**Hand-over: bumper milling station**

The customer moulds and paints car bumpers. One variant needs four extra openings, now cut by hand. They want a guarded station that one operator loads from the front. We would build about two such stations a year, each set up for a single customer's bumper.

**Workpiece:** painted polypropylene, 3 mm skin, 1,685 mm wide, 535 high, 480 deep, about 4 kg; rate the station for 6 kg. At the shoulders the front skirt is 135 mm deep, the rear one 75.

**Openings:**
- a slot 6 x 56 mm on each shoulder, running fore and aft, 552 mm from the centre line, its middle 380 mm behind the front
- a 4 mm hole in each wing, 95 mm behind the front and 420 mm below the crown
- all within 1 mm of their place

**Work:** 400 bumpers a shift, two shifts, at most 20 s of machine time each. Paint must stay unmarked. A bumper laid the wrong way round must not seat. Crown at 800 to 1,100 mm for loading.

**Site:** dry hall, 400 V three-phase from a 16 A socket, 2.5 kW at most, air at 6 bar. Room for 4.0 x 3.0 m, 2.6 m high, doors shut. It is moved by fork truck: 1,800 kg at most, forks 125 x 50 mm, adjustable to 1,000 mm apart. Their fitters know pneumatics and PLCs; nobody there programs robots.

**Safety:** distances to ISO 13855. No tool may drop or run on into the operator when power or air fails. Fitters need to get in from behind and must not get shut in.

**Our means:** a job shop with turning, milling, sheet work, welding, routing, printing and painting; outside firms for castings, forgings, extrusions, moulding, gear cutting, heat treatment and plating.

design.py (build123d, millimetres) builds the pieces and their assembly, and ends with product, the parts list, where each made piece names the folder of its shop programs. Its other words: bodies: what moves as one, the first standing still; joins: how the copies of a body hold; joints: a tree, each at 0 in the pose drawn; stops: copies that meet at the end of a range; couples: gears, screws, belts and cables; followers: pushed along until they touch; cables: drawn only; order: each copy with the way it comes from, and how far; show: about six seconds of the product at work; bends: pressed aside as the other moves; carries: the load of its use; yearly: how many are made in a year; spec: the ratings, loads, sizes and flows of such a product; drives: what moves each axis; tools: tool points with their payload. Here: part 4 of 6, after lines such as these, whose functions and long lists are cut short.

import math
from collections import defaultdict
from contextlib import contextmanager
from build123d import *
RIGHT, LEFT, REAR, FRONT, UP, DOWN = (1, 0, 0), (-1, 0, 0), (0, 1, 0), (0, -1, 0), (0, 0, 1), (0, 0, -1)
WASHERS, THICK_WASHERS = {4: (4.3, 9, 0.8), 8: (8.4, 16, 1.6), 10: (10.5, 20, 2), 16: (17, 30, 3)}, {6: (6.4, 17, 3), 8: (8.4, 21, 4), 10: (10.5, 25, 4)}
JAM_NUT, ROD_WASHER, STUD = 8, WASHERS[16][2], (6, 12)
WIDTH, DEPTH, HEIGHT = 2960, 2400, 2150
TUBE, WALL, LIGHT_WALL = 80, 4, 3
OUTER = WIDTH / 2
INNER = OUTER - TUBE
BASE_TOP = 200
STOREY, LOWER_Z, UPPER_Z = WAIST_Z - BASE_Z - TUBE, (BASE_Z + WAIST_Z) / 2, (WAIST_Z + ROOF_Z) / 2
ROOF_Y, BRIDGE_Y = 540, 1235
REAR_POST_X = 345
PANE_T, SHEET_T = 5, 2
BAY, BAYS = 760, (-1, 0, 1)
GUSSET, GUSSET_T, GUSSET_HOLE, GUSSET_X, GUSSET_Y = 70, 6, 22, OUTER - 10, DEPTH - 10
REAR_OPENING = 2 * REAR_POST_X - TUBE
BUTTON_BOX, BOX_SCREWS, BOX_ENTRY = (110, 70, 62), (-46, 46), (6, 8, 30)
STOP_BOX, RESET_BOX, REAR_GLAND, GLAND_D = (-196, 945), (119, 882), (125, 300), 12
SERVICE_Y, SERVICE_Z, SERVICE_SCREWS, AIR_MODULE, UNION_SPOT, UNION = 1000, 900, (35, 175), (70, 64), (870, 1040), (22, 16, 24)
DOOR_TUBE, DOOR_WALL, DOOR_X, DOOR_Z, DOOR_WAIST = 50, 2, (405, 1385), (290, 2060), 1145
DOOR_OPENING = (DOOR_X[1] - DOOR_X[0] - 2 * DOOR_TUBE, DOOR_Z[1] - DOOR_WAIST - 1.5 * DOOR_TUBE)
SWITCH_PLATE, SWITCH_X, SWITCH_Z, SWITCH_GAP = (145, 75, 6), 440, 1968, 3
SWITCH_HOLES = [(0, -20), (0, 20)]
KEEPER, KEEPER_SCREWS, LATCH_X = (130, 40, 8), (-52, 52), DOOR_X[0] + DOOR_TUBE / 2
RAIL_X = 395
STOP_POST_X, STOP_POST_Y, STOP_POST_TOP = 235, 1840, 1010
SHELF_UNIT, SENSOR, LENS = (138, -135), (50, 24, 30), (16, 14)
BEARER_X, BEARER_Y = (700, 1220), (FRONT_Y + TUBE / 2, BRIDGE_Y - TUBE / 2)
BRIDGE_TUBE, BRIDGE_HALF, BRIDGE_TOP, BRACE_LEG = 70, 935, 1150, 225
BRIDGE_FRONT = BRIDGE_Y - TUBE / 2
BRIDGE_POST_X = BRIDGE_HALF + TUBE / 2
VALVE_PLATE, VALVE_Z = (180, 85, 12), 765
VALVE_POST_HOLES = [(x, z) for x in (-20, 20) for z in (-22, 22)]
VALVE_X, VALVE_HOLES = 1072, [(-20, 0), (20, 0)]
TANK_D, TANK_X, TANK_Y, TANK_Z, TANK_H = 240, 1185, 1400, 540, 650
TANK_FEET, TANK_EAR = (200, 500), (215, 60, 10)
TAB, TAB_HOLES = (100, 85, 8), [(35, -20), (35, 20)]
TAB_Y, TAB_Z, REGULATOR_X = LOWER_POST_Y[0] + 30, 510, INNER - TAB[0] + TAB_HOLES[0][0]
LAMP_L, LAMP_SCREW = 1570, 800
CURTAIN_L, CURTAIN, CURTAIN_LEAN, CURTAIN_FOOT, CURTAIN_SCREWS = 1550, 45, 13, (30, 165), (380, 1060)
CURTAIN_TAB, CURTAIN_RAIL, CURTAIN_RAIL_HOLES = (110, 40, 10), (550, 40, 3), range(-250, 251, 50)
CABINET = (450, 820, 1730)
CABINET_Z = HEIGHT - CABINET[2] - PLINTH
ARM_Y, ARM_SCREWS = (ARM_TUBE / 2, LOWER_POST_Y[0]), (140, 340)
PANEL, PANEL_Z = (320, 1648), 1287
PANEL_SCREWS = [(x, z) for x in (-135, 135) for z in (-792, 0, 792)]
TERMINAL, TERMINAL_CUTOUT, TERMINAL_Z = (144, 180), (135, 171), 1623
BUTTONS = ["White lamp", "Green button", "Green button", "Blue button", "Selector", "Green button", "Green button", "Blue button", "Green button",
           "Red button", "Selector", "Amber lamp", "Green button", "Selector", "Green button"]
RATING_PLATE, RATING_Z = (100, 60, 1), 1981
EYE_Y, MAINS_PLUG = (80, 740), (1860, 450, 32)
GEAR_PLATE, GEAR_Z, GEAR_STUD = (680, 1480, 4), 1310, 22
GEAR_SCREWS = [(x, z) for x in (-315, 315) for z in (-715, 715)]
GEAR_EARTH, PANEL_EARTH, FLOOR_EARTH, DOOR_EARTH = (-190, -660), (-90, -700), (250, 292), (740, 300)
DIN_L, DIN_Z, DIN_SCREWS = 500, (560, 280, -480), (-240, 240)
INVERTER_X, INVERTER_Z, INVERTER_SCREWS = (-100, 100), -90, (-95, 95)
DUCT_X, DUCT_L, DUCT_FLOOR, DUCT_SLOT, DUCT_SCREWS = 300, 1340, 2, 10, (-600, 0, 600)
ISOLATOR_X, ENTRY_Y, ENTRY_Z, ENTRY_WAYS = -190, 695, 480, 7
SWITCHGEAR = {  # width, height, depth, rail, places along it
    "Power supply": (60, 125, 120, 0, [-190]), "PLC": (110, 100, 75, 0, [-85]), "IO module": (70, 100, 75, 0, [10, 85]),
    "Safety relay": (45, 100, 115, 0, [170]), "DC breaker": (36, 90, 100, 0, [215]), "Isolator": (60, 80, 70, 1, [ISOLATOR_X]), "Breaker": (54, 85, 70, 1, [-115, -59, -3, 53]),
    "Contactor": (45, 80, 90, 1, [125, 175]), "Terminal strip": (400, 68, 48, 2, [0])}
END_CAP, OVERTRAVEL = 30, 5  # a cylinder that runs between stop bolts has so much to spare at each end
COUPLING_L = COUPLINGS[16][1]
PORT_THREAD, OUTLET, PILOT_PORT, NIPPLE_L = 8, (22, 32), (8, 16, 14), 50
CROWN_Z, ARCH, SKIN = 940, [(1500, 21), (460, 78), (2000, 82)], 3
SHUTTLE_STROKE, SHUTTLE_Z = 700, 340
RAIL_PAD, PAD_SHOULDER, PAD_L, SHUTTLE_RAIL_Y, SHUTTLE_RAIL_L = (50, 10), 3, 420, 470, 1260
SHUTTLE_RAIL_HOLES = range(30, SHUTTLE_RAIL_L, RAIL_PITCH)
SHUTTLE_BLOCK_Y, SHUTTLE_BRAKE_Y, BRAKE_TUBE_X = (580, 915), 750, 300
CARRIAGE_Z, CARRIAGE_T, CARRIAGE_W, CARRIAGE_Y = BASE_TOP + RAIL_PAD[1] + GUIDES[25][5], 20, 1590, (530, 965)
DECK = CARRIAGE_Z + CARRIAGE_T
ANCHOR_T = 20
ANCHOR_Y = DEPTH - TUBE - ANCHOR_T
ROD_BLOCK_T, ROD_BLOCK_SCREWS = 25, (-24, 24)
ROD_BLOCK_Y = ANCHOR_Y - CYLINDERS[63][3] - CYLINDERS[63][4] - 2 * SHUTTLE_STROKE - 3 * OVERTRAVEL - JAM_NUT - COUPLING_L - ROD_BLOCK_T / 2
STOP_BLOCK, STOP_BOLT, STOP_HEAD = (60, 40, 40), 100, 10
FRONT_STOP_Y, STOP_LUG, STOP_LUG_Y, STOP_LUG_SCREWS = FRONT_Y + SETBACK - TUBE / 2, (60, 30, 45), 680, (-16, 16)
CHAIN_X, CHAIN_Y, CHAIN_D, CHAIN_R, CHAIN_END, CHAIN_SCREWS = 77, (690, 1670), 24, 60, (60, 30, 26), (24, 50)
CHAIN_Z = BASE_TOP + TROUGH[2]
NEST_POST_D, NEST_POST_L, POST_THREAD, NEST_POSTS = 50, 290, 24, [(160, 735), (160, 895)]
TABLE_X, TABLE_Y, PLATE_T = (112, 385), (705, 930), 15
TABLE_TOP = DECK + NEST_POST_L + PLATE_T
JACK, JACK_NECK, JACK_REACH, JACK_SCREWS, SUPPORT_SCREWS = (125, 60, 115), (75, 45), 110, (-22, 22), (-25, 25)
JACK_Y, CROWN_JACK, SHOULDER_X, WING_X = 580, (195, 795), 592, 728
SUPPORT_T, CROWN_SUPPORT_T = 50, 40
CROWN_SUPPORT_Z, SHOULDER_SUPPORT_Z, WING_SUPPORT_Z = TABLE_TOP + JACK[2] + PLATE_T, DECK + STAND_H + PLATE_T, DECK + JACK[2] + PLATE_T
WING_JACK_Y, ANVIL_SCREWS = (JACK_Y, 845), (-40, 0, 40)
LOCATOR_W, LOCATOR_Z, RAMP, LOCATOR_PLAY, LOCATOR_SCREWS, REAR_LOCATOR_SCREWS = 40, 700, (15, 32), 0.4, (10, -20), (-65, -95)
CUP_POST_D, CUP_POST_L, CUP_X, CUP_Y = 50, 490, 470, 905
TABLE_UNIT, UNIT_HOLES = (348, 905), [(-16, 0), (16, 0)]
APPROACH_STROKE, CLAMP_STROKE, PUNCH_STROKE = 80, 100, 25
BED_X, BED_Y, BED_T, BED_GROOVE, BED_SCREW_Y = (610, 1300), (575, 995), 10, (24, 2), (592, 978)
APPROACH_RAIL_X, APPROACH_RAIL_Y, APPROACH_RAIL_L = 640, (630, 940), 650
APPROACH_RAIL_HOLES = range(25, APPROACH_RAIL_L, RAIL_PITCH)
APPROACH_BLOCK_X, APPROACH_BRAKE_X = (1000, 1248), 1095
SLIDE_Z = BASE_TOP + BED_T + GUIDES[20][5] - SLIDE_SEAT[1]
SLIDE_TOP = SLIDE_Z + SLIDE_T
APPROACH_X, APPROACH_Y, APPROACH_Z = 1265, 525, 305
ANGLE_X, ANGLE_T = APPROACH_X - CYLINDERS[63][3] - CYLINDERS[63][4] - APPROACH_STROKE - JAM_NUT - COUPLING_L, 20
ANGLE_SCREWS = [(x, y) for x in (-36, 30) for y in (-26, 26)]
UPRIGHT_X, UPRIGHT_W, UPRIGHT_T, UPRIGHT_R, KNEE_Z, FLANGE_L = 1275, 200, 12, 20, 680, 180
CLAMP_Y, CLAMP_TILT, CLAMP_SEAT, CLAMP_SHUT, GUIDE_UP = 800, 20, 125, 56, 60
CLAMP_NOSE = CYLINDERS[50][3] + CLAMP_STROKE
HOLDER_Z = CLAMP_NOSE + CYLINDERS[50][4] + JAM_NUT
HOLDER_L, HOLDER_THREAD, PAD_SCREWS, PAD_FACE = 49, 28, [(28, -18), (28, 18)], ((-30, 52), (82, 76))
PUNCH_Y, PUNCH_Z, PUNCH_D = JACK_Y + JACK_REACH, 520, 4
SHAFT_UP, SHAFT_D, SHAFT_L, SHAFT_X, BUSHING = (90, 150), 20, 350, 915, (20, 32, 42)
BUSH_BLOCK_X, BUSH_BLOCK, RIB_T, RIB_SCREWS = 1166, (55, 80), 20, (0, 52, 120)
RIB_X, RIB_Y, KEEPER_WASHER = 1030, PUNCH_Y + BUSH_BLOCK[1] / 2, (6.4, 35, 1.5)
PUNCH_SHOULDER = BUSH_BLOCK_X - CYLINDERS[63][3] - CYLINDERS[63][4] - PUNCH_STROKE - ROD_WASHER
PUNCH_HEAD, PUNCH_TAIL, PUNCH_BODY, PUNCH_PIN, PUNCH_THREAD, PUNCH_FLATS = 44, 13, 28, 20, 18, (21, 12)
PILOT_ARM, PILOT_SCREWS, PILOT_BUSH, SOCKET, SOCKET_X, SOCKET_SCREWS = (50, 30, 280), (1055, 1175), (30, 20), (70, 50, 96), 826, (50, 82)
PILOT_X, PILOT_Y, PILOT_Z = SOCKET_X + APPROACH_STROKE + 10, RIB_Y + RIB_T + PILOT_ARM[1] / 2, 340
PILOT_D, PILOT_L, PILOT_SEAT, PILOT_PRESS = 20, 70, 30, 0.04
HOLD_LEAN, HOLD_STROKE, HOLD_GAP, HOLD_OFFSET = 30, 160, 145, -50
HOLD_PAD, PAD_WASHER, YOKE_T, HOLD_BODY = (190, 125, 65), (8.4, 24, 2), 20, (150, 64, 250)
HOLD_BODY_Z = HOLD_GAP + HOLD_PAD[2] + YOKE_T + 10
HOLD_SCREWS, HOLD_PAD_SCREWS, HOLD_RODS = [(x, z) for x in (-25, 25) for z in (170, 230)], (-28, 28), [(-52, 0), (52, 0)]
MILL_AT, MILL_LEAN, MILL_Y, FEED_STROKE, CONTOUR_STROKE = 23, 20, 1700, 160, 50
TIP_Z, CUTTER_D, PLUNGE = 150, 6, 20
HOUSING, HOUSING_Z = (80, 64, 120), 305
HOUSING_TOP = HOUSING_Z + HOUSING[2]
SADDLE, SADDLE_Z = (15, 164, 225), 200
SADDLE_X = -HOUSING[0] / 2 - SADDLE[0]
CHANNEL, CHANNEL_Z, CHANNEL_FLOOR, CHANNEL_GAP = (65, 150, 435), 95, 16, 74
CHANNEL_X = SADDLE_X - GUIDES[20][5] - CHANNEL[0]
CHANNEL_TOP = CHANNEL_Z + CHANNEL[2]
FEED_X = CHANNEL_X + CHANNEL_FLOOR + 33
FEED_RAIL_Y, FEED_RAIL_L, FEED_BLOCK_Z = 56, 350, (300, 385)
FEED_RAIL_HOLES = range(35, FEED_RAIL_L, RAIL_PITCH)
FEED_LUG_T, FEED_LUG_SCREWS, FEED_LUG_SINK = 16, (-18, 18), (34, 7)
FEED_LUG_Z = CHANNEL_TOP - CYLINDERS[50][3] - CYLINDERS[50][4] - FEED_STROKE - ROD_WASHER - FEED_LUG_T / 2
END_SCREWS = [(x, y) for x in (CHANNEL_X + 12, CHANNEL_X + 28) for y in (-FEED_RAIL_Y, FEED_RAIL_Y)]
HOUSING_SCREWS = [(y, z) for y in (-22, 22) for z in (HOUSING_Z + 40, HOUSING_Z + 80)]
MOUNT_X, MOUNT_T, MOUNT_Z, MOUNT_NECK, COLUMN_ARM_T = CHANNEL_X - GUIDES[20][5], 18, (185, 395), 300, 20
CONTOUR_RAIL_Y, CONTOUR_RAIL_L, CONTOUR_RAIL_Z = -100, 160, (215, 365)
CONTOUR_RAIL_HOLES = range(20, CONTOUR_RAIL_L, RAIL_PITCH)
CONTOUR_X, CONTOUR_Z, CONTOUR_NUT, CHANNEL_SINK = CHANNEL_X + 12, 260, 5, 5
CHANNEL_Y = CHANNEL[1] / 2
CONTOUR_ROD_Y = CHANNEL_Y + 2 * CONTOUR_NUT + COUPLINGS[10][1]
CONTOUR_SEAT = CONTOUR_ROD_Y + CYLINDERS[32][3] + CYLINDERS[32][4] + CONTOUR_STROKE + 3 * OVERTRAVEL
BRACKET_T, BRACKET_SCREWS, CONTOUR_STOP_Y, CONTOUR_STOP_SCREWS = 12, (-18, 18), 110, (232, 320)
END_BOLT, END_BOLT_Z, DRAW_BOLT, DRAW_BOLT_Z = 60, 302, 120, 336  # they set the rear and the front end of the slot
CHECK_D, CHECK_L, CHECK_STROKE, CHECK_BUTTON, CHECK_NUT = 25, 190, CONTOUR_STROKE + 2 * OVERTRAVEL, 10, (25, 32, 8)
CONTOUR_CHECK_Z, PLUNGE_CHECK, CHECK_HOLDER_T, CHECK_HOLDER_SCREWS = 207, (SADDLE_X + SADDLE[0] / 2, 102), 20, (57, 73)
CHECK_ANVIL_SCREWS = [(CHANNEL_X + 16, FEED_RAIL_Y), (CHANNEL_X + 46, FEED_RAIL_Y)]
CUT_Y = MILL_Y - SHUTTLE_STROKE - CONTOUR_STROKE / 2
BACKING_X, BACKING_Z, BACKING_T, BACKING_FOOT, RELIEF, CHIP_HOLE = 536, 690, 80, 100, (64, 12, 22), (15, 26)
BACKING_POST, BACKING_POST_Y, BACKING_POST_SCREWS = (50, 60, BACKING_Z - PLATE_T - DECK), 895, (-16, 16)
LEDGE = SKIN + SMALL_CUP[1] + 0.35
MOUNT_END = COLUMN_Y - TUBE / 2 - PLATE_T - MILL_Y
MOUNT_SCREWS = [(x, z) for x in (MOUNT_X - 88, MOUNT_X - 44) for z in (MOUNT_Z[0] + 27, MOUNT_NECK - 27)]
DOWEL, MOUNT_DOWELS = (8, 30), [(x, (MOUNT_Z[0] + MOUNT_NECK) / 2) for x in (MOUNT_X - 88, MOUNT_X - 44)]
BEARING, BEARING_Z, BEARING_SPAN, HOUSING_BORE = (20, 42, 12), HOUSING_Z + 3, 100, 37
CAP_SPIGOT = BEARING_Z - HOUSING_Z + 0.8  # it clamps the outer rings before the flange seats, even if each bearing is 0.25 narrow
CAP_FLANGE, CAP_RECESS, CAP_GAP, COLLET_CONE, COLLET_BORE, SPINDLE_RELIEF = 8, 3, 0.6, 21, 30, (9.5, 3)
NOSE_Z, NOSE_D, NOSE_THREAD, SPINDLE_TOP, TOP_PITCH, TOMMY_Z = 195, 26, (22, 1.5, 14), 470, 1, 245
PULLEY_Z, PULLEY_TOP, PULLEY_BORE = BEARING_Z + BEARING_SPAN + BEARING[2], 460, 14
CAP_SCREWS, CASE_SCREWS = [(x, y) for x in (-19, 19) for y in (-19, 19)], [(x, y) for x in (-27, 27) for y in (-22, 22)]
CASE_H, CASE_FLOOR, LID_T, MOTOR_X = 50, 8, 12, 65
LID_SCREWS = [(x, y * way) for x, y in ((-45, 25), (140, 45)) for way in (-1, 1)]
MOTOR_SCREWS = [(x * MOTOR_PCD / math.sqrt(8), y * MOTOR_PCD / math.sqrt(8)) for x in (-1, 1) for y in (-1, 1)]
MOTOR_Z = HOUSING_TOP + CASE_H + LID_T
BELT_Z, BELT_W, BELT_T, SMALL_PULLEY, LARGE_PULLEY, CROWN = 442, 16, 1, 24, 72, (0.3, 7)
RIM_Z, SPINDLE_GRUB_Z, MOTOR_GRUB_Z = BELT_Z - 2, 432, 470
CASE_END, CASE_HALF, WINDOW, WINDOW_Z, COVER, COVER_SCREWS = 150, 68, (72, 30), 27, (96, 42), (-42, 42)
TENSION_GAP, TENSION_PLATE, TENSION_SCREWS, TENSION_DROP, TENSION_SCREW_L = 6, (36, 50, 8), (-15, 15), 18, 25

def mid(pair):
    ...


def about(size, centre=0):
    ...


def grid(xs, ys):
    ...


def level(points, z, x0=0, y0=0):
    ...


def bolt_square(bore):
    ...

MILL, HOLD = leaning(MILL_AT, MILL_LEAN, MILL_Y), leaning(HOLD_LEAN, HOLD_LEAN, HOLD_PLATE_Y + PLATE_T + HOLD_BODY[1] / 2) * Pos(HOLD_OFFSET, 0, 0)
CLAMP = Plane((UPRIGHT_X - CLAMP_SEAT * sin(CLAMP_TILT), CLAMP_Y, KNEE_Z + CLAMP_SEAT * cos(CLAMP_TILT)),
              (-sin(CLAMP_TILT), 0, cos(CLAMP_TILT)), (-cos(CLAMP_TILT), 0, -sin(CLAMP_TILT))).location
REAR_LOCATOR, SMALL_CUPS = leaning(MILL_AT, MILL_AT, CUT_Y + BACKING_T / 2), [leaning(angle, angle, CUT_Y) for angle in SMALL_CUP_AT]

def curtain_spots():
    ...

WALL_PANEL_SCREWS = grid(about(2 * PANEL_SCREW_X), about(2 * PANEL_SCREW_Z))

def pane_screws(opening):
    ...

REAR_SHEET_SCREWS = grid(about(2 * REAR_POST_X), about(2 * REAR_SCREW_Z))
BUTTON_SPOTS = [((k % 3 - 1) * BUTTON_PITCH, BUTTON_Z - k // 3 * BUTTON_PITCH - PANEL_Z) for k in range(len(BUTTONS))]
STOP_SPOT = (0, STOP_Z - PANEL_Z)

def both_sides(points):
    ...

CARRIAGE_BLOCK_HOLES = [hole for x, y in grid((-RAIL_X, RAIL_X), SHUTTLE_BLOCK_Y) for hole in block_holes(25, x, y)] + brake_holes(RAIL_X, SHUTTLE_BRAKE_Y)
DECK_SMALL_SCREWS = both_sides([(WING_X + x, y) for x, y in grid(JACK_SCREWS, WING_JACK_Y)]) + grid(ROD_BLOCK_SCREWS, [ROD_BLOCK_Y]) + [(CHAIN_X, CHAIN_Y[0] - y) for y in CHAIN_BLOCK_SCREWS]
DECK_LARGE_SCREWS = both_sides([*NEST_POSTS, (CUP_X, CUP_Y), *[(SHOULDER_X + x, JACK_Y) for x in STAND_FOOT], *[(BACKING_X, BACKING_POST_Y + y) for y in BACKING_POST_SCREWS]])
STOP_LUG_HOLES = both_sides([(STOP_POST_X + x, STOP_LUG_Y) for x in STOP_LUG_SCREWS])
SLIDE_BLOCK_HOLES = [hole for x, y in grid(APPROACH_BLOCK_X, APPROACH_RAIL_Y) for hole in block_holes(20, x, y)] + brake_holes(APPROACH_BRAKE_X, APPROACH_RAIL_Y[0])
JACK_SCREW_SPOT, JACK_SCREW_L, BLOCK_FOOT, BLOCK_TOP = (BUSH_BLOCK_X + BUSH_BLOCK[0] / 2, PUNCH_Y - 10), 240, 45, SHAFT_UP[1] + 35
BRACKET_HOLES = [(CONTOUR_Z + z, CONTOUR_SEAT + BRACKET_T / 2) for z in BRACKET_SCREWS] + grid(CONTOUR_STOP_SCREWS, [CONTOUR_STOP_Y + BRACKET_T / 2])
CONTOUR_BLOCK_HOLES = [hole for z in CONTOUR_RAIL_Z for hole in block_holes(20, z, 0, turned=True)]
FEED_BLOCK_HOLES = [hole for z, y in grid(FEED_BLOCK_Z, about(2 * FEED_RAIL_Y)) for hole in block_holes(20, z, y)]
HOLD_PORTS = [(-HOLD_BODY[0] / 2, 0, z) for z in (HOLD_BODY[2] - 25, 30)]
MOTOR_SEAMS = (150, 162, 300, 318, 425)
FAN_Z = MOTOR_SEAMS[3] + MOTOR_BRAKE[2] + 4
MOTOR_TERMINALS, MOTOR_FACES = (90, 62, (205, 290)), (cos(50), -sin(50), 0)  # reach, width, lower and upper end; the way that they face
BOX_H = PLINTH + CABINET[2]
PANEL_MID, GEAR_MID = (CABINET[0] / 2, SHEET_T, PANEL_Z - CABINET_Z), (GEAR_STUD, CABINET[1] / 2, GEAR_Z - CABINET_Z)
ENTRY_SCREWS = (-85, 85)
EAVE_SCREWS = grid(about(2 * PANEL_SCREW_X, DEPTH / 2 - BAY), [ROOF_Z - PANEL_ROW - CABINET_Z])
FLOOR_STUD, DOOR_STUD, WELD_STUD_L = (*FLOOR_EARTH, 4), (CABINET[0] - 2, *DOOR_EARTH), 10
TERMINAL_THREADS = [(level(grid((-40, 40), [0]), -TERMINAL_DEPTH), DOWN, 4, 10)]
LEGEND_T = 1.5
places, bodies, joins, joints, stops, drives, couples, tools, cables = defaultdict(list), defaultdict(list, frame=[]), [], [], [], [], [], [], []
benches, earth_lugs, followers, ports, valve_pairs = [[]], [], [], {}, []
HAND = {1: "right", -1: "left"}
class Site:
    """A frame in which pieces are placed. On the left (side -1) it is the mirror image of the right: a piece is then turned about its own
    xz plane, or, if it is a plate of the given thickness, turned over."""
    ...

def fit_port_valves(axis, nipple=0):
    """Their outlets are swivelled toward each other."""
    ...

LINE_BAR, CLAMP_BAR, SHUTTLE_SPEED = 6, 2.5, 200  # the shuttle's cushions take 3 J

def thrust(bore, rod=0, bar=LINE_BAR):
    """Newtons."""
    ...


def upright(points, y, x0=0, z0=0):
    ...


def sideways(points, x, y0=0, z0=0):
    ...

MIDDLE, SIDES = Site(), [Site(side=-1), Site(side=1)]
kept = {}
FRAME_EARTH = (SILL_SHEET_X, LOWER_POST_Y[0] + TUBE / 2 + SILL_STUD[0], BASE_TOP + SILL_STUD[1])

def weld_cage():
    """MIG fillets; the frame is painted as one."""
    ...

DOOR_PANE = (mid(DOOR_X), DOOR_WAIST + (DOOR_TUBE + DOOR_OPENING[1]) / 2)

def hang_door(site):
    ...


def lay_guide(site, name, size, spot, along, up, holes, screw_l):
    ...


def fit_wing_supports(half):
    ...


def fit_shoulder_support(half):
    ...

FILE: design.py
def fit_backing_block(half):
    locator, foot = Site(REAR_LOCATOR, half.side, half.body), BACKING_Z - PLATE_T
    with half.bench("backing block", UP, 250):
        block = half.put("Backing block", (BACKING_X, CUT_Y + BACKING_T / 2, BACKING_Z), z=FRONT, thick=BACKING_T)
        half.put("Backing plate", (BACKING_X, 0, foot), DOWN, thick=PLATE_T)
        half.screws("Cap screw", 8, 35, level(grid(SUPPORT_SCREWS, [CUT_Y]), foot, BACKING_X), DOWN)
        locator.put("Rear locator", way=REAR, x=REAR)
        locator.washers("Pad washer", upright(grid([0], REAR_LOCATOR_SCREWS), -BACKING_T), FRONT)
        locator.screws("Cap screw", 8, 100, upright(grid([0], REAR_LOCATOR_SCREWS), -BACKING_T - PAD_WASHER[2]), FRONT)
        for frame in SMALL_CUPS:
            Site(frame, half.side, half.body).put("Small cup", (0, 0, -LEDGE), travel=60)
    half.screws("Cap screw", 10, 35, level(grid([BACKING_X], BACKING_POST_SCREWS), BACKING_Z, 0, BACKING_POST_Y), UP)
    return block


def build_shuttle():
    nest, rail_z, bolts = MIDDLE.on("shuttle"), BASE_TOP + RAIL_PAD[1], []
    for site in SIDES:
        lay_guide(site, "Shuttle guide", 25, (RAIL_X, SHUTTLE_RAIL_Y, rail_z), REAR, UP, SHUTTLE_RAIL_HOLES, 20)
        for y in sorted([*SHUTTLE_BLOCK_Y, *[SHUTTLE_BRAKE_Y] * (site.side > 0)], reverse=True):
            site.on("shuttle").put("Large block" if y in SHUTTLE_BLOCK_Y else "Shuttle brake", (RAIL_X, y, rail_z), FRONT, y - SHUTTLE_RAIL_Y + 70, x=REAR)
        for end, way, face, block, z in (("front", REAR, STOP_LUG_Y - STOP_LUG[1] / 2, FRONT_STOP_Y, BASE_TOP + STOP_BLOCK[2] / 2),
                                         ("rear", FRONT, CARRIAGE_Y[1] + SHUTTLE_STROKE, STOP_POST_Y - TUBE / 2, CARRIAGE_Z + CARRIAGE_T / 2)):
            with site.bench(f"{end} stop bolt", way, 60):
                bolts.append(site.put("Stop bolt", (STOP_POST_X, face - way[1] * STOP_HEAD, z), z=way))
                site.put("Lock nut", (STOP_POST_X, block + way[1] * STOP_BLOCK[0], z), (0, -way[1], 0), 60, way)
    pair = MIDDLE.cylinder("Shuttle", "shuttle", (0, ANCHOR_Y, SHUTTLE_Z), FRONT, UP, UP, out=SHUTTLE_STROKE + OVERTRAVEL)
    MIDDLE.screws("Cap screw", 8, 35, upright(bolt_square(63), ANCHOR_Y + ANCHOR_T, 0, SHUTTLE_Z), REAR)
    nest.put("Jam nut", (0, ROD_BLOCK_Y + ROD_BLOCK_T / 2 + COUPLING_L + JAM_NUT, SHUTTLE_Z), FRONT, 40, FRONT)
    nest.put("Coupling", (0, ROD_BLOCK_Y + ROD_BLOCK_T / 2 + COUPLING_L, SHUTTLE_Z), FRONT, 50, FRONT)
    with nest.bench("whole nest", FRONT, 700):
        deck = nest.put("Carriage plate", (0, 0, CARRIAGE_Z))
        nest.put("Rod block", (0, ROD_BLOCK_Y + ROD_BLOCK_T / 2, DECK), z=FRONT)
        nest.put("Chain block", (CHAIN_X, CHAIN_Y[0], DECK), x=FRONT)
        for half in (site.on("shuttle") for site in SIDES):
            for x, y in NEST_POSTS:
                half.put("Nest post", (x, y, DECK))
            half.put("Cup post", (CUP_X, CUP_Y, DECK))
            half.put("Backing post", (BACKING_X, BACKING_POST_Y, DECK))
            for y in WING_JACK_Y:
                half.put("Jack", (WING_X, y + JACK[1] / 2, DECK), z=FRONT, thick=JACK[1])
            half.put("Shoulder stand", (SHOULDER_X, JACK_Y + JACK[1] / 2, DECK), z=FRONT, thick=JACK[1])
        nest.screws("Cap screw", 8, 35, level(DECK_SMALL_SCREWS, CARRIAGE_Z), DOWN)
        nest.screws("Cap screw", 10, 40, level(DECK_LARGE_SCREWS, CARRIAGE_Z), DOWN)
        supports = []
        for half in (site.on("shuttle") for site in SIDES):
            with half.bench("table", UP, 150):
                half.put("Table", (0, 0, TABLE_TOP - PLATE_T), thick=PLATE_T)
                half.put("Jack", (CROWN_JACK[0], CROWN_JACK[1] + JACK[1] / 2, TABLE_TOP), z=FRONT, thick=JACK[1])
                half.screws("Cap screw", 8, 30, level(grid(JACK_SCREWS, [0]), TABLE_TOP - PLATE_T, *CROWN_JACK), DOWN)
                half.put("Ejector" if half.side < 0 else "Sensor", (*TABLE_UNIT, TABLE_TOP))
                half.screws("Cap screw", 4, 40, level(UNIT_HOLES, TABLE_TOP + 30, *TABLE_UNIT), UP)
            half.screws("Cap screw", 10, 35, level(NEST_POSTS, TABLE_TOP), UP)
            half.put("Suction cup", (CUP_X, CUP_Y, DECK + CUP_POST_L))
            supports += [*fit_wing_supports(half), fit_shoulder_support(half), fit_backing_block(half)]
        crown_y = CROWN_JACK[1] + JACK_REACH
        with nest.bench("whole crown support", UP, 250):
            supports.append(nest.put("Crown support", (0, crown_y + CROWN_SUPPORT_T / 2, CROWN_SUPPORT_Z), z=FRONT))
            for half in (site.on("shuttle") for site in SIDES):
                half.put("Jack plate", (*CROWN_JACK, CROWN_SUPPORT_Z - PLATE_T), DOWN, thick=PLATE_T)
                half.screws("Cap screw", 8, 35, level(grid(SUPPORT_SCREWS, [crown_y]), CROWN_SUPPORT_Z - PLATE_T, CROWN_JACK[0]), DOWN)
        nest.screws("Cap screw", 8, 30, level(both_sides([(CROWN_JACK[0] + x, CROWN_JACK[1]) for x in JACK_SCREWS]), CROWN_SUPPORT_Z), UP)
    nest.washers("Deck washer", level(CARRIAGE_BLOCK_HOLES, DECK), UP)
    nest.screws("Cap screw", 6, 30, level(CARRIAGE_BLOCK_HOLES, DECK + THICK_WASHERS[6][2]), UP)
    lugs = [site.on("shuttle").put("Stop lug", (STOP_POST_X, STOP_LUG_Y, CARRIAGE_Z), DOWN, 100) for site in SIDES]
    nest.screws("Cap screw", 8, 35, level(STOP_LUG_HOLES, DECK), UP)
    for site, y, z in zip((nest, MIDDLE), CHAIN_Y, (CHAIN_Z + 2 * CHAIN_R, CHAIN_Z)):
        site.put("Chain end", (CHAIN_X, y, z), travel=50, x=FRONT)
        site.screws("Button screw", 4, 8, [(CHAIN_X, y - back, z + 3) for back in CHAIN_SCREWS], UP)
    nest.put("Rod nut", (0, ROD_BLOCK_Y - ROD_BLOCK_T / 2, SHUTTLE_Z), FRONT, 30, FRONT)
    fit_port_valves("shuttle")
    MIDDLE.slide("shuttle", "shuttle", (0, ROD_BLOCK_Y, SHUTTLE_Z), REAR, SHUTTLE_STROKE, pair, thrust(63, 20), SHUTTLE_SPEED, zip((lugs[-1], deck), bolts[-2:]), brake=True)
    tools.append({"on": supports[-1], "at": [0, crown_y, CROWN_Z - SKIN], "payload_kg": 6})
    return supports


def lay_side_bed(site):  # the bed is shimmed level at its four screws, and the shims are left out
    top, spots = BASE_TOP + BED_T + BED_GROOVE[1], grid(BEARER_X, BED_SCREW_Y)
    for x, bearer in zip(BEARER_X, kept[site.side]["bearers"]):
        site.rivet_nuts(8, level(grid([x], BED_SCREW_Y), BASE_TOP), UP, bearer)
    site.put("Side bed", (0, mid(BED_Y), BASE_TOP), travel=200)
    for y in APPROACH_RAIL_Y:
        lay_guide(site, "Approach guide", 20, (APPROACH_RAIL_X, y, BASE_TOP + BED_T), RIGHT, UP, APPROACH_RAIL_HOLES, 16)
        for x in sorted([*APPROACH_BLOCK_X, *[APPROACH_BRAKE_X] * (y == APPROACH_RAIL_Y[0])]):
            site.on(f"{HAND[site.side]} approach").put("Small block" if x in APPROACH_BLOCK_X else "Approach brake", (x, y, BASE_TOP + BED_T), RIGHT, APPROACH_RAIL_X + APPROACH_RAIL_L + 55 - x)
    site.washers("Bed washer", level(spots, top), UP)
    site.screws("Cap screw", 8, 35, level(spots, top + THICK_WASHERS[8][2]), UP)


def build_side_unit(site):
    approach, clamp, punch = (f"{HAND[site.side]} {name}" for name in ("approach", "clamp", "punch"))
    slide, ram, head = site.on(approach), site.on(punch), Site(CLAMP, site.side, approach)
    jaw, rib_screws = head.on(clamp), [(JACK_SCREW_SPOT[0], PUNCH_Z + up) for up in RIB_SCREWS]
    with slide.bench("side unit", UP, 700):
        foot = slide.put("Side slide" if site.side > 0 else "Left side slide", (0, 0, SLIDE_Z))
        stand = slide.put("Side upright", (UPRIGHT_X, CLAMP_Y, SLIDE_TOP), weld=[foot])
        slide.put("Side rib", (0, RIB_Y + RIB_T, 0), LEFT, 300, FRONT, thick=RIB_T, weld=[foot, stand])
        slide.put("Pilot arm", (PILOT_X, PILOT_Y, PILOT_Z), REAR, 50, LEFT, UP)
        slide.washers("Washer M10", upright(grid(PILOT_SCREWS, [PILOT_Z]), PILOT_Y + PILOT_ARM[1] / 2), REAR)
        slide.screws("Cap screw", 10, 50, upright(grid(PILOT_SCREWS, [PILOT_Z]), PILOT_Y + PILOT_ARM[1] / 2 + WASHERS[10][2]), REAR)
        slide.put("Pilot pin", (PILOT_X + PILOT_SEAT, PILOT_Y, PILOT_Z), LEFT, 40, LEFT)
        slide.screws("Set screw", 6, 10, [(PILOT_X + PILOT_SEAT / 2, PILOT_Y, PILOT_Z + PILOT_D / 2 + 10)], UP, 10)
        with slide.bench("jack screw", UP, 50):
            slide.put("Jack screw", (*JACK_SCREW_SPOT, PUNCH_Z - BLOCK_FOOT - 10))
            slide.put("Lock nut", (*JACK_SCREW_SPOT, SLIDE_TOP), DOWN, 50)
        with slide.bench("punch unit", FRONT, 200):
            slide.put("Bush block", (BUSH_BLOCK_X, PUNCH_Y, PUNCH_Z), z=RIGHT, x=UP)
            for up in SHAFT_UP:
                slide.put("Ball bushing", (BUSH_BLOCK_X, PUNCH_Y, PUNCH_Z + up), LEFT, 60, RIGHT)
            slide.washers("Keeper washer", [(BUSH_BLOCK_X, PUNCH_Y, PUNCH_Z + mid(SHAFT_UP))], LEFT)
            slide.screws("Button screw", 6, 12, [(BUSH_BLOCK_X - KEEPER_WASHER[2], PUNCH_Y, PUNCH_Z + mid(SHAFT_UP))], LEFT)
            slide.screws("Cap screw", 8, 16, [(BUSH_BLOCK_X + BUSHING[2] / 2, PUNCH_Y, PUNCH_Z + BLOCK_TOP)], UP)
            pair = slide.cylinder("Punch", punch, (BUSH_BLOCK_X, PUNCH_Y, PUNCH_Z), LEFT, FRONT, LEFT)
            slide.screws("Cap screw", 8, 70, sideways(bolt_square(63), BUSH_BLOCK_X + BUSH_BLOCK[0], PUNCH_Y, PUNCH_Z), RIGHT)
            ram.put("Washer M16", (PUNCH_SHOULDER + ROD_WASHER, PUNCH_Y, PUNCH_Z), LEFT, 40, LEFT)
            ram.put("Punch holder", (PUNCH_SHOULDER, PUNCH_Y, PUNCH_Z), LEFT, 80, LEFT, UP)
            pin = ram.put("Punch", (PUNCH_SHOULDER - PUNCH_TAIL, PUNCH_Y, PUNCH_Z), LEFT, 40, LEFT)
            ram.put("Stripper", (PUNCH_SHOULDER - PUNCH_TAIL - PUNCH_BODY, PUNCH_Y, PUNCH_Z), LEFT, 25, LEFT, press=pin)
            for up in SHAFT_UP:
                ram.put("Guide shaft", (SHAFT_X, PUNCH_Y, PUNCH_Z + up), LEFT, SHAFT_L + 20, RIGHT)
            for way in (FRONT, REAR):
                ram.screws("Set screw", 8, 12, [(PUNCH_SHOULDER - PUNCH_HEAD / 2, PUNCH_Y + 22 * way[1], PUNCH_Z + up) for up in SHAFT_UP], way)
        slide.washers("Washer M10", upright(rib_screws, RIB_Y + RIB_T), REAR)
        slide.screws("Cap screw", 10, 40, upright(rib_screws, RIB_Y + RIB_T + WASHERS[10][2]), REAR)
        slide.slide(punch, punch, (PUNCH_SHOULDER, PUNCH_Y, PUNCH_Z), LEFT, PUNCH_STROKE, pair, thrust(63), 100)
        tools.append({"on": pin, "at": list(site.point((PUNCH_SHOULDER - PUNCH_TAIL - PUNCH_BODY - PUNCH_PIN, PUNCH_Y, PUNCH_Z))), "payload_kg": 0})
        pair = head.cylinder("Clamp", clamp, (0, 0, 0), UP, REAR, UP, 300)
        head.screws("Cap screw", 8, 25, level(bolt_square(50), -UPRIGHT_T), DOWN)
        nose = head.put("Clamp head", (0, 0, CLAMP_NOSE))
        head.screws("Cap screw", 8, 30, level(bolt_square(50), CLAMP_NOSE + PLATE_T), UP)
        head.put("Guide bush", (GUIDE_UP, 0, CLAMP_NOSE), travel=40, press=nose)
        jaw.put("Jam nut", (0, 0, HOLDER_Z - JAM_NUT), travel=40)
        with jaw.bench("clamp jaw", UP, 200):  # the piston rod is turned by its flats to screw it in
            jaw.put("Pad holder", (0, 0, HOLDER_Z))
            jaw.put("Clamp pad", (0, 0, HOLDER_Z + HOLDER_L))
            jaw.screws("Cap screw", 8, 70, level(PAD_SCREWS, HOLDER_Z), DOWN)
            jaw.put("Guide rod", (GUIDE_UP, 0, HOLDER_Z), DOWN, 40)
        head.slide(clamp, clamp, (0, 0, CLAMP_NOSE), UP, CLAMP_STROKE, pair, thrust(50, bar=CLAMP_BAR), 150)
    slide.screws("Cap screw", 5, 20, level(SLIDE_BLOCK_HOLES, SLIDE_TOP), UP)
    pair = site.cylinder("Approach", approach, (APPROACH_X, APPROACH_Y, APPROACH_Z), LEFT, UP, FRONT)
    site.screws("Cap screw", 8, 30, sideways(bolt_square(63), APPROACH_X + PLATE_T, APPROACH_Y, APPROACH_Z), RIGHT)
    slide.put("Jam nut", (ANGLE_X + COUPLING_L + JAM_NUT, APPROACH_Y, APPROACH_Z), LEFT, 40, LEFT)
    slide.put("Coupling", (ANGLE_X + COUPLING_L, APPROACH_Y, APPROACH_Z), LEFT, 50, LEFT)
    slide.put("Rod angle", (ANGLE_X, APPROACH_Y, SLIDE_TOP), LEFT, 100)
    slide.screws("Cap screw", 6, 25, level(ANGLE_SCREWS, SLIDE_TOP + 12, ANGLE_X, APPROACH_Y), UP, 110)
    slide.put("Rod nut", (ANGLE_X - ANGLE_T, APPROACH_Y, APPROACH_Z), LEFT, 30, LEFT)
    site.slide(approach, approach, (ANGLE_X, APPROACH_Y, APPROACH_Z), LEFT, APPROACH_STROKE, pair, thrust(63), 150, brake=True)
    for axis in (punch, clamp, approach):
        fit_port_valves(axis)


def build_hold_down(side):
    name = f"{HAND[side]} hold-down"
    site = Site(HOLD, side)
    ram = site.on(name)
    with site.bench("hold-down unit", REAR, 150):
        pair = site.step([site.place("Hold cylinder", (0, 0, HOLD_BODY_Z)), ram.place("Hold yoke", (0, 0, HOLD_BODY_Z))], UP, 50)
        ram.put("Hold pad", (0, 0, HOLD_GAP), DOWN, x=(side, 0, 0))
        ram.step([ram.place("Pad washer", (x, 0, HOLD_GAP + 18), DOWN) for x in HOLD_PAD_SCREWS], DOWN, 30)
        ram.screws("Cap screw", 8, 65, level(grid(HOLD_PAD_SCREWS, [0]), HOLD_GAP + 18 - PAD_WASHER[2]), DOWN)
    site.screws("Cap screw", 8, 25, upright(HOLD_SCREWS, -HOLD_BODY[1] / 2 - PLATE_T, 0, HOLD_BODY_Z), FRONT)
    site.slide(name, name, (0, 0, HOLD_BODY_Z), DOWN, HOLD_STROKE, pair, thrust(50, bar=CLAMP_BAR), 200)
    ports[name] = site, 50, [Vector(x, y, HOLD_BODY_Z + z) for x, y, z in HOLD_PORTS], LEFT
    fit_port_valves(name)


def build_spindle(feed):
    """Housing, spindle, belt drive and motor, on the feed saddle."""
    names = [f"{HAND[feed.side]} {name}" for name in ("spindle", "motor")]
    spindle, rotor = (feed.on(name) for name in names)
    case_top, lid_end, lid_mid = HOUSING_TOP + CASE_H, CASE_END + TENSION_GAP, MOTOR_Z - LID_T / 2
    feed.put("Spindle housing", (0, 0, HOUSING_Z))
    with spindle.bench("spindle cartridge", DOWN, 200):  # it is balanced with its pulley to grade G2.5, and the small drillings for that are left out
        shaft = spindle.put("Spindle")
        for z in (BEARING_Z, BEARING_Z + BEARING_SPAN):
            inner, _ = feed.step([spindle.place("Inner ring", (0, 0, z)), feed.place("Outer ring", (0, 0, z))], UP, SPINDLE_TOP + 10 - z)
            joins.append([inner, shaft, "press"])
            if z == BEARING_Z:
                spindle.put("Inner spacer", (0, 0, z + BEARING[2]), travel=170)
                feed.put("Outer spacer", (0, 0, z + BEARING[2]), travel=170)
    feed.put("Nose cap", (0, 0, BEARING_Z), DOWN)
    feed.screws("Cap screw", 4, 16, level(CAP_SCREWS, BEARING_Z - CAP_SPIGOT - CAP_FLANGE), DOWN)
    small = spindle.put("Spindle pulley", travel=70)
    spindle.put("Spindle nut", (0, 0, PULLEY_TOP), travel=20)
    for way in (LEFT, RIGHT):
        spindle.screws("Set screw", 4, 6, [(way[0] * (PULLEY_BORE / 2 + 6), 0, SPINDLE_GRUB_Z)], way)
    collet = spindle.put("Collet", (0, 0, NOSE_Z), DOWN, 40)
    spindle.put("Collet nut", (0, 0, NOSE_Z), DOWN, 40)
    cutter = spindle.put("Cutter", (0, 0, TIP_Z), DOWN, 50, clamp=collet)
    feed.put("Belt case", (0, 0, HOUSING_TOP))
    feed.screws("Cap screw", 5, 16, level(CASE_SCREWS, HOUSING_TOP + CASE_FLOOR), UP)
    at = (MOTOR_X, 0, MOTOR_Z)
    with feed.bench("motor unit", UP, 100):
        shields = [feed.place(name, (MOTOR_X, 0, MOTOR_Z + z)) for name, z in (("Front shield", MOTOR_SEAMS[0]), ("Rear shield", MOTOR_SEAMS[2]), ("Motor brake", MOTOR_SEAMS[3]))]
        pair = [feed.place("Motor stator", at, x=MOTOR_FACES), rotor.place("Motor rotor", at)]
        fan = rotor.place("Motor fan", (MOTOR_X, 0, MOTOR_Z + FAN_Z))
        feed.step([*pair, fan, *shields, *[feed.place(name, at) for name in ("Motor foot", "Motor cowl", "Motor box")]], UP, 50)
        joins.append([fan, pair[1], "press"])
        feed.put("Case lid", (0, 0, case_top), DOWN)
        feed.screws("Cap screw", 6, 25, level(MOTOR_SCREWS, case_top, MOTOR_X), DOWN)
        large = rotor.put("Motor pulley", (MOTOR_X, 0, 0), DOWN, 60)
        for way in (LEFT, RIGHT):
            rotor.screws("Set screw", 6, 10, [(MOTOR_X + way[0] * (PULLEY_BORE / 2 + 10), 0, MOTOR_GRUB_Z)], way)
        feed.put("Tension plate", (lid_end, 0, lid_mid), RIGHT, 30, RIGHT, DOWN)
        feed.screws("Cap screw", 5, 20, sideways(grid(TENSION_SCREWS, [lid_mid]), lid_end + TENSION_PLATE[2]), RIGHT)
    # With the lid slid in, the slack belt is fed through a window, over the spindle's top and under the motor's pulley.
    benches[-1].append({"put": [belt := feed.place("Belt", (0, 0, BELT_Z))], "in_place": "wound"})
    feed.washers("Lid washer", level(LID_SCREWS, MOTOR_Z), UP)
    feed.screws("Cap screw", 6, 25, level(LID_SCREWS, MOTOR_Z + THICK_WASHERS[6][2]), UP)
    feed.screws("Set screw", 6, TENSION_SCREW_L, [(CASE_END + TENSION_SCREW_L, 0, lid_mid - TENSION_DROP)], RIGHT)  # to 80 N a strand, at which a plucked strand sounds 630 Hz
    feed.put("Tension nut", (lid_end + TENSION_PLATE[2], 0, lid_mid - TENSION_DROP), RIGHT, 20, RIGHT)
    for way in (FRONT, REAR):
        feed.put("Belt cover", (MOTOR_X, way[1] * CASE_HALF, HOUSING_TOP + WINDOW_Z), way, 30, way)
        feed.screws("Button screw", 4, 10, upright(grid(COVER_SCREWS, [WINDOW_Z]), way[1] * (CASE_HALF + SHEET_T), MOTOR_X, HOUSING_TOP), way)
    for name, x in zip(names, (0, MOTOR_X)):
        joints.append({"name": name, "type": "hinge", "on": feed.body, "moves": name, "at": list(feed.point((x, 0, BELT_Z))), "axis": list(feed.way(DOWN))})
    couples.append({"follows": names[0], "drive": names[1], "between": [small, large], "belt": belt})
    drives.append({"joint": names[1], "by": pair, "rated": 1.2, "peak": 2.4, "speed": 6000 * 6, "brake": True})
    tools.append({"on": cutter, "at": list(feed.point((0, 0, TIP_Z))), "payload_kg": 0})


def fit_plunge_check(cross, feed):
    """It rides on the saddle, and meets the anvil on the channel's end where the plunge begins."""
    low = SADDLE_Z + SADDLE[2]
    feed.put("Check holder", (0, 0, low), travel=50, thick=CHECK_HOLDER_T)
    feed.screws("Cap screw", 6, 30, level(grid(PLUNGE_CHECK[:1], CHECK_HOLDER_SCREWS), low + CHECK_HOLDER_T), UP)
    feed.check("plunge", (*PLUNGE_CHECK, CHANNEL_Z + FEED_STROKE - PLUNGE), DOWN, 0, [(*PLUNGE_CHECK, z) for z in (low, low + CHECK_HOLDER_T)], f"Check anvil-{len(places['Check holder'])}")
    cross.put("Check anvil", (0, 0, CHANNEL_Z - PLATE_T), DOWN, 50, thick=PLATE_T)
    cross.screws("Cap screw", 8, 30, level(CHECK_ANVIL_SCREWS, CHANNEL_Z - PLATE_T), DOWN)


def build_milling_unit(side):
    names = [f"{HAND[side]} {name}" for name in ("contour", "feed")]
    site = Site(MILL, side)
    cross, feed = (site.on(name) for name in names)
    rail_x, stop_back, channel = CHANNEL_X + CHANNEL[0], CONTOUR_STOP_Y + BRACKET_T, "Feed channel" if side > 0 else "Left feed channel"
    with site.bench("milling unit", UP, 1300):
        mount = site.put("Mount plate", (MOUNT_X, 0, 0), z=LEFT, x=UP, thick=MOUNT_T)
        site.put("Mount flange", (0, MOUNT_END + PLATE_T, 0), REAR, z=FRONT, thick=PLATE_T, weld=[mount])
        site.put("Contour bracket", (CONTOUR_X, CONTOUR_SEAT, CONTOUR_Z), RIGHT, z=REAR)
        stop = site.put("Contour stop", (0, stop_back, 0), RIGHT, z=FRONT, thick=BRACKET_T)
        site.screws("Cap screw", 6, 30, [(MOUNT_X - MOUNT_T, y, z) for z, y in BRACKET_HOLES], LEFT)
        for z in CONTOUR_RAIL_Z:
            lay_guide(site, "Contour guide", 20, (MOUNT_X, CONTOUR_RAIL_Y, z), REAR, RIGHT, CONTOUR_RAIL_HOLES, 20)
        site.check("contour", (CONTOUR_X, CHANNEL_Y, CONTOUR_CHECK_Z), FRONT, CHECK_STROKE - OVERTRAVEL, [(CONTOUR_X, y, CONTOUR_CHECK_Z) for y in (CONTOUR_STOP_Y, stop_back)], f"{channel}-1")
        end_bolt = site.put("End bolt", (CONTOUR_X, CHANNEL_Y + END_BOLT, END_BOLT_Z), REAR, END_BOLT, REAR)
        site.put("Stop nut", (CONTOUR_X, CONTOUR_STOP_Y, END_BOLT_Z), FRONT, 50, FRONT)
        contour = site.cylinder("Contour", names[0], (CONTOUR_X, CONTOUR_SEAT, CONTOUR_Z), FRONT, RIGHT, RIGHT, out=OVERTRAVEL)
        site.screws("Cap screw", 6, 25, upright(bolt_square(32), CONTOUR_SEAT + BRACKET_T, CONTOUR_X, CONTOUR_Z), REAR)
        for piece, y in (("Contour nut", CONTOUR_ROD_Y), ("Contour coupling", CONTOUR_ROD_Y - CONTOUR_NUT), ("Contour nut", CHANNEL_Y + CONTOUR_NUT)):
            cross.put(piece, (CONTOUR_X, y, CONTOUR_Z), FRONT, 40, FRONT)
        with cross.bench("feed slide", FRONT, 250):  # the coupling's stud is turned by its flats to screw it in
            cross.put(channel, (CHANNEL_X, 0, 0), z=RIGHT, x=UP)
            for z in CONTOUR_RAIL_Z:
                cross.put("Small block", (MOUNT_X, 0, z), LEFT, 60, RIGHT, REAR)
            cross.screws("Cap screw", 5, 16, [(CHANNEL_X + CHANNEL_FLOOR - CHANNEL_SINK, y, z) for z, y in CONTOUR_BLOCK_HOLES], RIGHT)
            for y in about(2 * FEED_RAIL_Y):
                lay_guide(cross, "Feed guide", 20, (rail_x, y, CHANNEL_Z), UP, RIGHT, FEED_RAIL_HOLES, 20)
                for z in reversed(FEED_BLOCK_Z):
                    feed.put("Small block", (rail_x, y, z), DOWN, z - CHANNEL_Z + 50, RIGHT, UP)
            cross.put("Feed end", (0, 0, CHANNEL_TOP))
            cross.screws("Cap screw", 8, 25, level(END_SCREWS, CHANNEL_TOP + LID_T), UP)
            pair = cross.cylinder("Feed", names[1], (FEED_X, 0, CHANNEL_TOP), DOWN, REAR, RIGHT)
            cross.screws("Cap screw", 8, 25, level(bolt_square(50), CHANNEL_TOP + LID_T, FEED_X), UP)
            cross.slide(names[1], names[1], (rail_x, 0, mid(FEED_BLOCK_Z)), DOWN, FEED_STROKE, pair, thrust(50, 20), 150)
            feed.put("Washer M16", (FEED_X, 0, FEED_LUG_Z + FEED_LUG_T / 2), DOWN, 40)
            with feed.bench("spindle head", DOWN, 500):
                build_spindle(feed)
                with feed.bench("saddle", LEFT, 100):
                    feed.put("Feed saddle", (SADDLE_X, 0, 0), z=RIGHT, x=UP)
                    feed.put("Feed lug", (FEED_X, 0, FEED_LUG_Z - FEED_LUG_T / 2), LEFT)
                    feed.screws("Cap screw", 8, 30, sideways(grid(FEED_LUG_SCREWS, [FEED_LUG_Z]), SADDLE_X + SADDLE[0]), RIGHT)
                feed.screws("Cap screw", 8, 30, sideways(HOUSING_SCREWS, SADDLE_X), LEFT)
            feed.screws("Cap screw", 5, 20, [(SADDLE_X + SADDLE[0], y, z) for z, y in FEED_BLOCK_HOLES], RIGHT)
            feed.put("Rod nut", (FEED_X, 0, FEED_LUG_Z - FEED_LUG_T / 2 + FEED_LUG_SINK[1]), DOWN, 30, DOWN)
            fit_plunge_check(cross, feed)
            fit_port_valves(names[1], NIPPLE_L)
        cross.put("Stop nut", (CONTOUR_X, CHANNEL_Y, DRAW_BOLT_Z), UP, 50, REAR)
        draw_bolt = cross.put("Draw bolt", (CONTOUR_X, stop_back + CONTOUR_STROKE, DRAW_BOLT_Z), REAR, DRAW_BOLT, REAR)
        site.slide(names[0], names[0], (MOUNT_X, 0, mid(CONTOUR_RAIL_Z)), FRONT, CONTOUR_STROKE, contour, thrust(32, 12), 40, [(f"{channel}-1", end_bolt), (draw_bolt, stop)])
    site.washers("Mount washer", upright(MOUNT_SCREWS, MOUNT_END), FRONT)
    site.screws("Cap screw", 10, 35, upright(MOUNT_SCREWS, MOUNT_END - THICK_WASHERS[10][2]), FRONT)
    for spot in upright(MOUNT_DOWELS, MOUNT_END):  # their holes are drilled and reamed through both plates once the unit is set to a master bumper
        site.put("Dowel", spot, FRONT, 40, REAR, press=kept[side]["arm"])
    fit_port_valves(names[0])

def fit_services(site):
    site.put("Reservoir", (TANK_X, TANK_Y, TANK_Z), REAR, 250)
    site.screws("Cap screw", 10, 25, [(BRIDGE_HALF + TUBE, TANK_Y, TANK_Z + z) for z in TANK_FEET], LEFT)
    site.put("Safety valve", (TANK_X, TANK_Y, TANK_Z + TANK_H + 25), travel=30)
    site.put("Drain cock", (TANK_X, TANK_Y, TANK_Z - 15), DOWN, 30, DOWN)
    site.rivet_nuts(6, upright(VALVE_POST_HOLES, BRIDGE_FRONT, BRIDGE_POST_X, VALVE_Z), FRONT, kept[site.side]["bridge"])
    site.put("Valve plate", (BRIDGE_POST_X, BRIDGE_FRONT, VALVE_Z), FRONT, 100, FRONT)
    site.screws("Cap screw", 6, 25, upright(VALVE_POST_HOLES, BRIDGE_FRONT - VALVE_PLATE[2], BRIDGE_POST_X, VALVE_Z), FRONT)
    site.put("Valve terminal", (VALVE_X, BRIDGE_FRONT + 35, VALVE_Z), RIGHT)
    site.screws("Cap screw", 6, 20, upright(VALVE_HOLES, BRIDGE_FRONT - VALVE_PLATE[2], VALVE_X, VALVE_Z), FRONT)
    site.put("Regulator", (REGULATOR_X, TAB_Y, TAB_Z), REAR, 100, x=REAR)
    site.screws("Cap screw", 6, 16, upright(TAB_HOLES, TAB_Y - TAB[2], INNER - TAB[0], TAB_Z), FRONT)
    x, y, z = STOP_POST_X + SHELF_UNIT[0], STOP_POST_Y + SHELF_UNIT[1], STOP_POST_TOP + PLATE_T + SENSOR[2]
    site.put("Sensor", (x, y, z), travel=25, z=DOWN)
    site.screws("Cap screw", 4, 40, level(UNIT_HOLES, z, x, y), UP)
    door, face, spots = site.on(f"{HAND[site.side]} door"), DEPTH - DOOR_TUBE, grid([0], KEEPER_SCREWS)
    door.rivet_nuts(6, upright(spots, face, LATCH_X, SWITCH_Z), FRONT, kept[site.side]["stile"])
    door.put("Door keeper", (LATCH_X, face, SWITCH_Z), RIGHT, 100, FRONT, UP)
    door.screws("Sunk screw", 6, 20, upright(spots, face - KEEPER[2], LATCH_X, SWITCH_Z), FRONT)
    site.rivet_nuts(6, upright(SWITCH_HOLES, DEPTH - TUBE, REAR_POST_X, SWITCH_Z), FRONT, kept[site.side]["door post"])
    site.put("Switch plate", (SWITCH_X, DEPTH - TUBE, SWITCH_Z), FRONT, z=FRONT)
    site.screws("Flange screw", 6, 20, upright(SWITCH_HOLES, DEPTH - TUBE - SWITCH_PLATE[2], REAR_POST_X, SWITCH_Z), FRONT)
    site.put("Door switch", (SWITCH_X, DEPTH - TUBE, SWITCH_Z), RIGHT, 100, REAR, UP)
    site.screws("Button screw", 5, 16, upright(SWITCH_HOLES, DEPTH - TUBE - SWITCH_PLATE[2], SWITCH_X, SWITCH_Z), FRONT)
    bar = curtain_site(site.side)
    bar.step([bar.place("Curtain bar"), bar.place("Curtain lens"), bar.place("Curtain cap", (0, 0, CURTAIN_L)), bar.place("Curtain cap", z=DOWN)], FRONT, 400)
    site.screws("Button screw", 6, 20, sideways(curtain_spots(), INNER), RIGHT)


def curtain_site(side):
    return Site(Location((INNER - CURTAIN_TAB[2] - CURTAIN / 2, *CURTAIN_FOOT), (-CURTAIN_LEAN, 0, 0)), side)


def fit_panels():
    for site in SIDES:
        for bay in BAYS[site.side > 0:]:  # the cabinet closes the front bay on the right
            for name, thick, screw_l, z, rails in (("Side sheet", SHEET_T, 16, LOWER_Z, ("sill", "waist")), ("Side window", PANE_T, 20, UPPER_Z, ("waist", "eave"))):
                y = DEPTH / 2 + bay * BAY
                for k, rail in enumerate(rails):
                    site.rivet_nuts(6, sideways(WALL_PANEL_SCREWS[k::2], OUTER, y, z), RIGHT, kept[site.side][rail])
                site.put("Service sheet" if (site.side, bay, z) == (1, 0, LOWER_Z) else name, (OUTER, y, z), RIGHT, 50, RIGHT)
                site.screws("Flange screw", 6, screw_l, sideways(WALL_PANEL_SCREWS, OUTER + thick, y, z), RIGHT)
        site.rivet_nuts(6, upright(REAR_SHEET_SCREWS[2:], DEPTH, 0, LOWER_Z), REAR, kept[site.side]["door post"])
        door = site.on(f"{HAND[site.side]} door")
        door.put("Door window", (DOOR_PANE[0], GUSSET_Y, DOOR_PANE[1]), REAR, 100, REAR)
        door.screws("Flange screw", 6, 12, upright(pane_screws(DOOR_OPENING), GUSSET_Y + PANE_T, *DOOR_PANE), REAR)
    for name, thick, screw_l, spots, y, z in (("Rear sheet", SHEET_T, 16, REAR_SHEET_SCREWS, DEPTH, LOWER_Z), ("Rear window", PANE_T, 12, pane_screws((REAR_OPENING, STOREY)), GUSSET_Y, UPPER_Z)):
        MIDDLE.put(name, (0, y, z), REAR, 100, REAR)
        MIDDLE.screws("Flange screw", 6, screw_l, upright(spots, y + thick, 0, z), REAR)
    MIDDLE.rivet_nuts(6, level(grid(about(2 * LAMP_SCREW), [BRIDGE_Y]), HEIGHT - TUBE), DOWN, kept["lamp beam"])
    MIDDLE.step([MIDDLE.place(name, (0, BRIDGE_Y, HEIGHT - TUBE)) for name in ("Lamp body", "Lamp diffuser")], DOWN, 100)
    MIDDLE.screws("Flange screw", 6, 16, level(grid(about(2 * LAMP_SCREW), [BRIDGE_Y]), HEIGHT - TUBE - 3), DOWN)


def fit_outside():
    """What is worked from outside the guard: the air's shut-off valve, and the stop and reset buttons at the doors."""
    side, rear = OUTER + SHEET_T, DEPTH + SHEET_T
    MIDDLE.put("Service unit", (side + AIR_MODULE[1] / 2, SERVICE_Y, SERVICE_Z), RIGHT, x=REAR)
    MIDDLE.screws("Flange screw", 6, 12, sideways(grid(SERVICE_SCREWS, [SERVICE_Z]), OUTER, SERVICE_Y), LEFT, 100)
    MIDDLE.put("Bulkhead union", (side, *UNION_SPOT), RIGHT, 40, RIGHT)
    MIDDLE.put("Union nut", (OUTER, *UNION_SPOT), LEFT, 40, LEFT)
    MIDDLE.put("Gland", upright([REAR_GLAND], rear)[0], REAR, 30, REAR)
    MIDDLE.put("Gland nut", upright([REAR_GLAND], DEPTH)[0], FRONT, 30, FRONT)
    for (x, z), label, button in ((STOP_BOX, "Stop disc", "Stop button"), (RESET_BOX, "Legend", "Blue button")):
        MIDDLE.put("Button box", (x, rear, z), REAR, z=REAR)
        MIDDLE.screws("Flange screw", 6, 12, upright(grid(BOX_SCREWS, [z]), DEPTH, x), FRONT, 140)
        MIDDLE.put(label, (x, rear + BUTTON_BOX[2], z), REAR, 20, REAR, LEFT)
        MIDDLE.put(button, (x, rear + BUTTON_BOX[2] + LEGEND_T, z), REAR, 60, REAR)


BOX = Site(Pos(OUTER, 0, CABINET_Z))
GEAR = Site(Plane(BOX.point(GEAR_MID) + Vector(GEAR_PLATE[2], 0, 0), REAR, RIGHT).location)
DESK = Site(Plane(BOX.point(PANEL_MID) - Vector(0, SHEET_T, 0), RIGHT, FRONT).location)


def build_cabinet():
    MIDDLE.earth(FRAME_EARTH, LEFT, UP)
    for y, arm in zip(ARM_Y, kept["arms"]):
        BOX.rivet_nuts(8, level(grid(ARM_SCREWS, [y]), 0), UP, arm)
    BOX.rivet_nuts(6, sideways(EAVE_SCREWS, 0), RIGHT, kept[1]["eave"])
    with BOX.bench("whole enclosure", RIGHT, 500):
        box = BOX.put("Enclosure")
        BOX.put("Earth stud", (*FLOOR_EARTH, 0), DOWN, 20, press=box)
        BOX.put("Cable entry", (0, ENTRY_Y, ENTRY_Z - CABINET_Z), LEFT, 30, LEFT, FRONT)
        BOX.screws("Cap screw", 5, 20, sideways(grid(ENTRY_SCREWS, [0]), -12, ENTRY_Y, ENTRY_Z - CABINET_Z), LEFT)
    BOX.washers("Washer M8", level(grid(ARM_SCREWS, ARM_Y), 4), UP)
    BOX.screws("Cap screw", 8, 25, level(grid(ARM_SCREWS, ARM_Y), 4 + WASHERS[8][2]), UP, 200)
    BOX.onward((0, CABINET[1] / 2 - mid(ARM_Y), 0), (CABINET[0], 0, 0))
    BOX.screws("Flange screw", 6, 16, sideways(EAVE_SCREWS, 4), RIGHT)
    BOX.earth(FLOOR_STUD, UP, LEFT)
    for y, along in zip(EYE_Y, (REAR, RIGHT)):
        BOX.put("Eyebolt", (CABINET[0] / 2, y, BOX_H), travel=30, x=along)
    with GEAR.bench("whole gear plate", UP, 500):
        board = GEAR.put("Gear plate", (0, 0, -GEAR_PLATE[2]))
        GEAR.put("Earth stud", (*GEAR_EARTH, -GEAR_PLATE[2]), DOWN, 20, press=board)
        rails = [GEAR.put("DIN rail", (0, z, 0)) for z in DIN_Z]
        GEAR.screws("Button screw", 4, 6, level(grid(DIN_SCREWS, DIN_Z), 1), UP)
        for name, (*_, row, spots) in SWITCHGEAR.items():
            for x in spots:
                GEAR.put(name, (x, DIN_Z[row], 0), RIGHT, 2 * DIN_L, clamp=rails[row])
        for x in INVERTER_X:
            GEAR.put("Inverter", (x, INVERTER_Z, 0), travel=200)
        GEAR.screws("Button screw", 4, 8, level(grid(INVERTER_X, INVERTER_SCREWS), 4, 0, INVERTER_Z), UP)
        for x in about(2 * DUCT_X):
            GEAR.put("Duct", (x, 0, 0))
        duct_screws = grid(about(2 * DUCT_X), DUCT_SCREWS)
        GEAR.washers("Washer M4", level(duct_screws, DUCT_FLOOR), UP)
        GEAR.screws("Button screw", 4, 8, level(duct_screws, DUCT_FLOOR + WASHERS[4][2]), UP)
        GEAR.earth((*GEAR_EARTH, 0), UP, REAR)
    GEAR.washers("Washer M8", level(GEAR_SCREWS, 0), UP)
    GEAR.screws("Cap screw", 8, 16, level(GEAR_SCREWS, WASHERS[8][2]), UP)
    with DESK.bench("whole operator panel", UP, 100):
        panel = DESK.put("Operator panel", (0, 0, -SHEET_T))
        DESK.put("Earth stud", (*PANEL_EARTH, 0), UP, 20, DOWN, press=panel)
        DESK.earth((*PANEL_EARTH, -SHEET_T), DOWN, REAR)
        DESK.put("Rating plate", (0, RATING_Z - PANEL_Z, 0), glue=panel)
        terminal = DESK.step([DESK.place(name, (0, TERMINAL_Z - PANEL_Z, 0)) for name in ("Terminal", "Terminal display", "Terminal keys")], UP, 60)
        joins.extend([front, terminal[0], "glue"] for front in terminal[1:])
        DESK.put("Terminal bracket", (0, TERMINAL_Z - PANEL_Z, 0), DOWN, 60)
        DESK.screws("Cap screw", 4, 10, [(x, TERMINAL_Z - PANEL_Z, z - 2) for x, _, z in TERMINAL_THREADS[0][0]], DOWN)
        DESK.step([DESK.place("Legend", spot) for spot in level(BUTTON_SPOTS, 0)] + [DESK.place("Stop disc", (*STOP_SPOT, 0))], UP, 20)
        spots = [*BUTTON_SPOTS, STOP_SPOT]
        DESK.step([DESK.place(name, spot) for name, spot in zip([*BUTTONS, "Stop button"], level(spots, LEGEND_T))], UP, 60)
        DESK.step([DESK.place("Button nut", spot, DOWN) for spot in level(spots, -SHEET_T)], DOWN, 60)
    DESK.screws("Flange screw", 6, 12, level(PANEL_SCREWS, 0), UP)
    with BOX.bench("whole enclosure door", RIGHT, 80):
        BOX.put("Enclosure door")
        BOX.earth(DOOR_STUD, LEFT, DOWN)
    MIDDLE.put("Mains plug", MAINS_PLUG, RIGHT, 300, LEFT)


weld_cage()
for site in SIDES:
    hang_door(site)
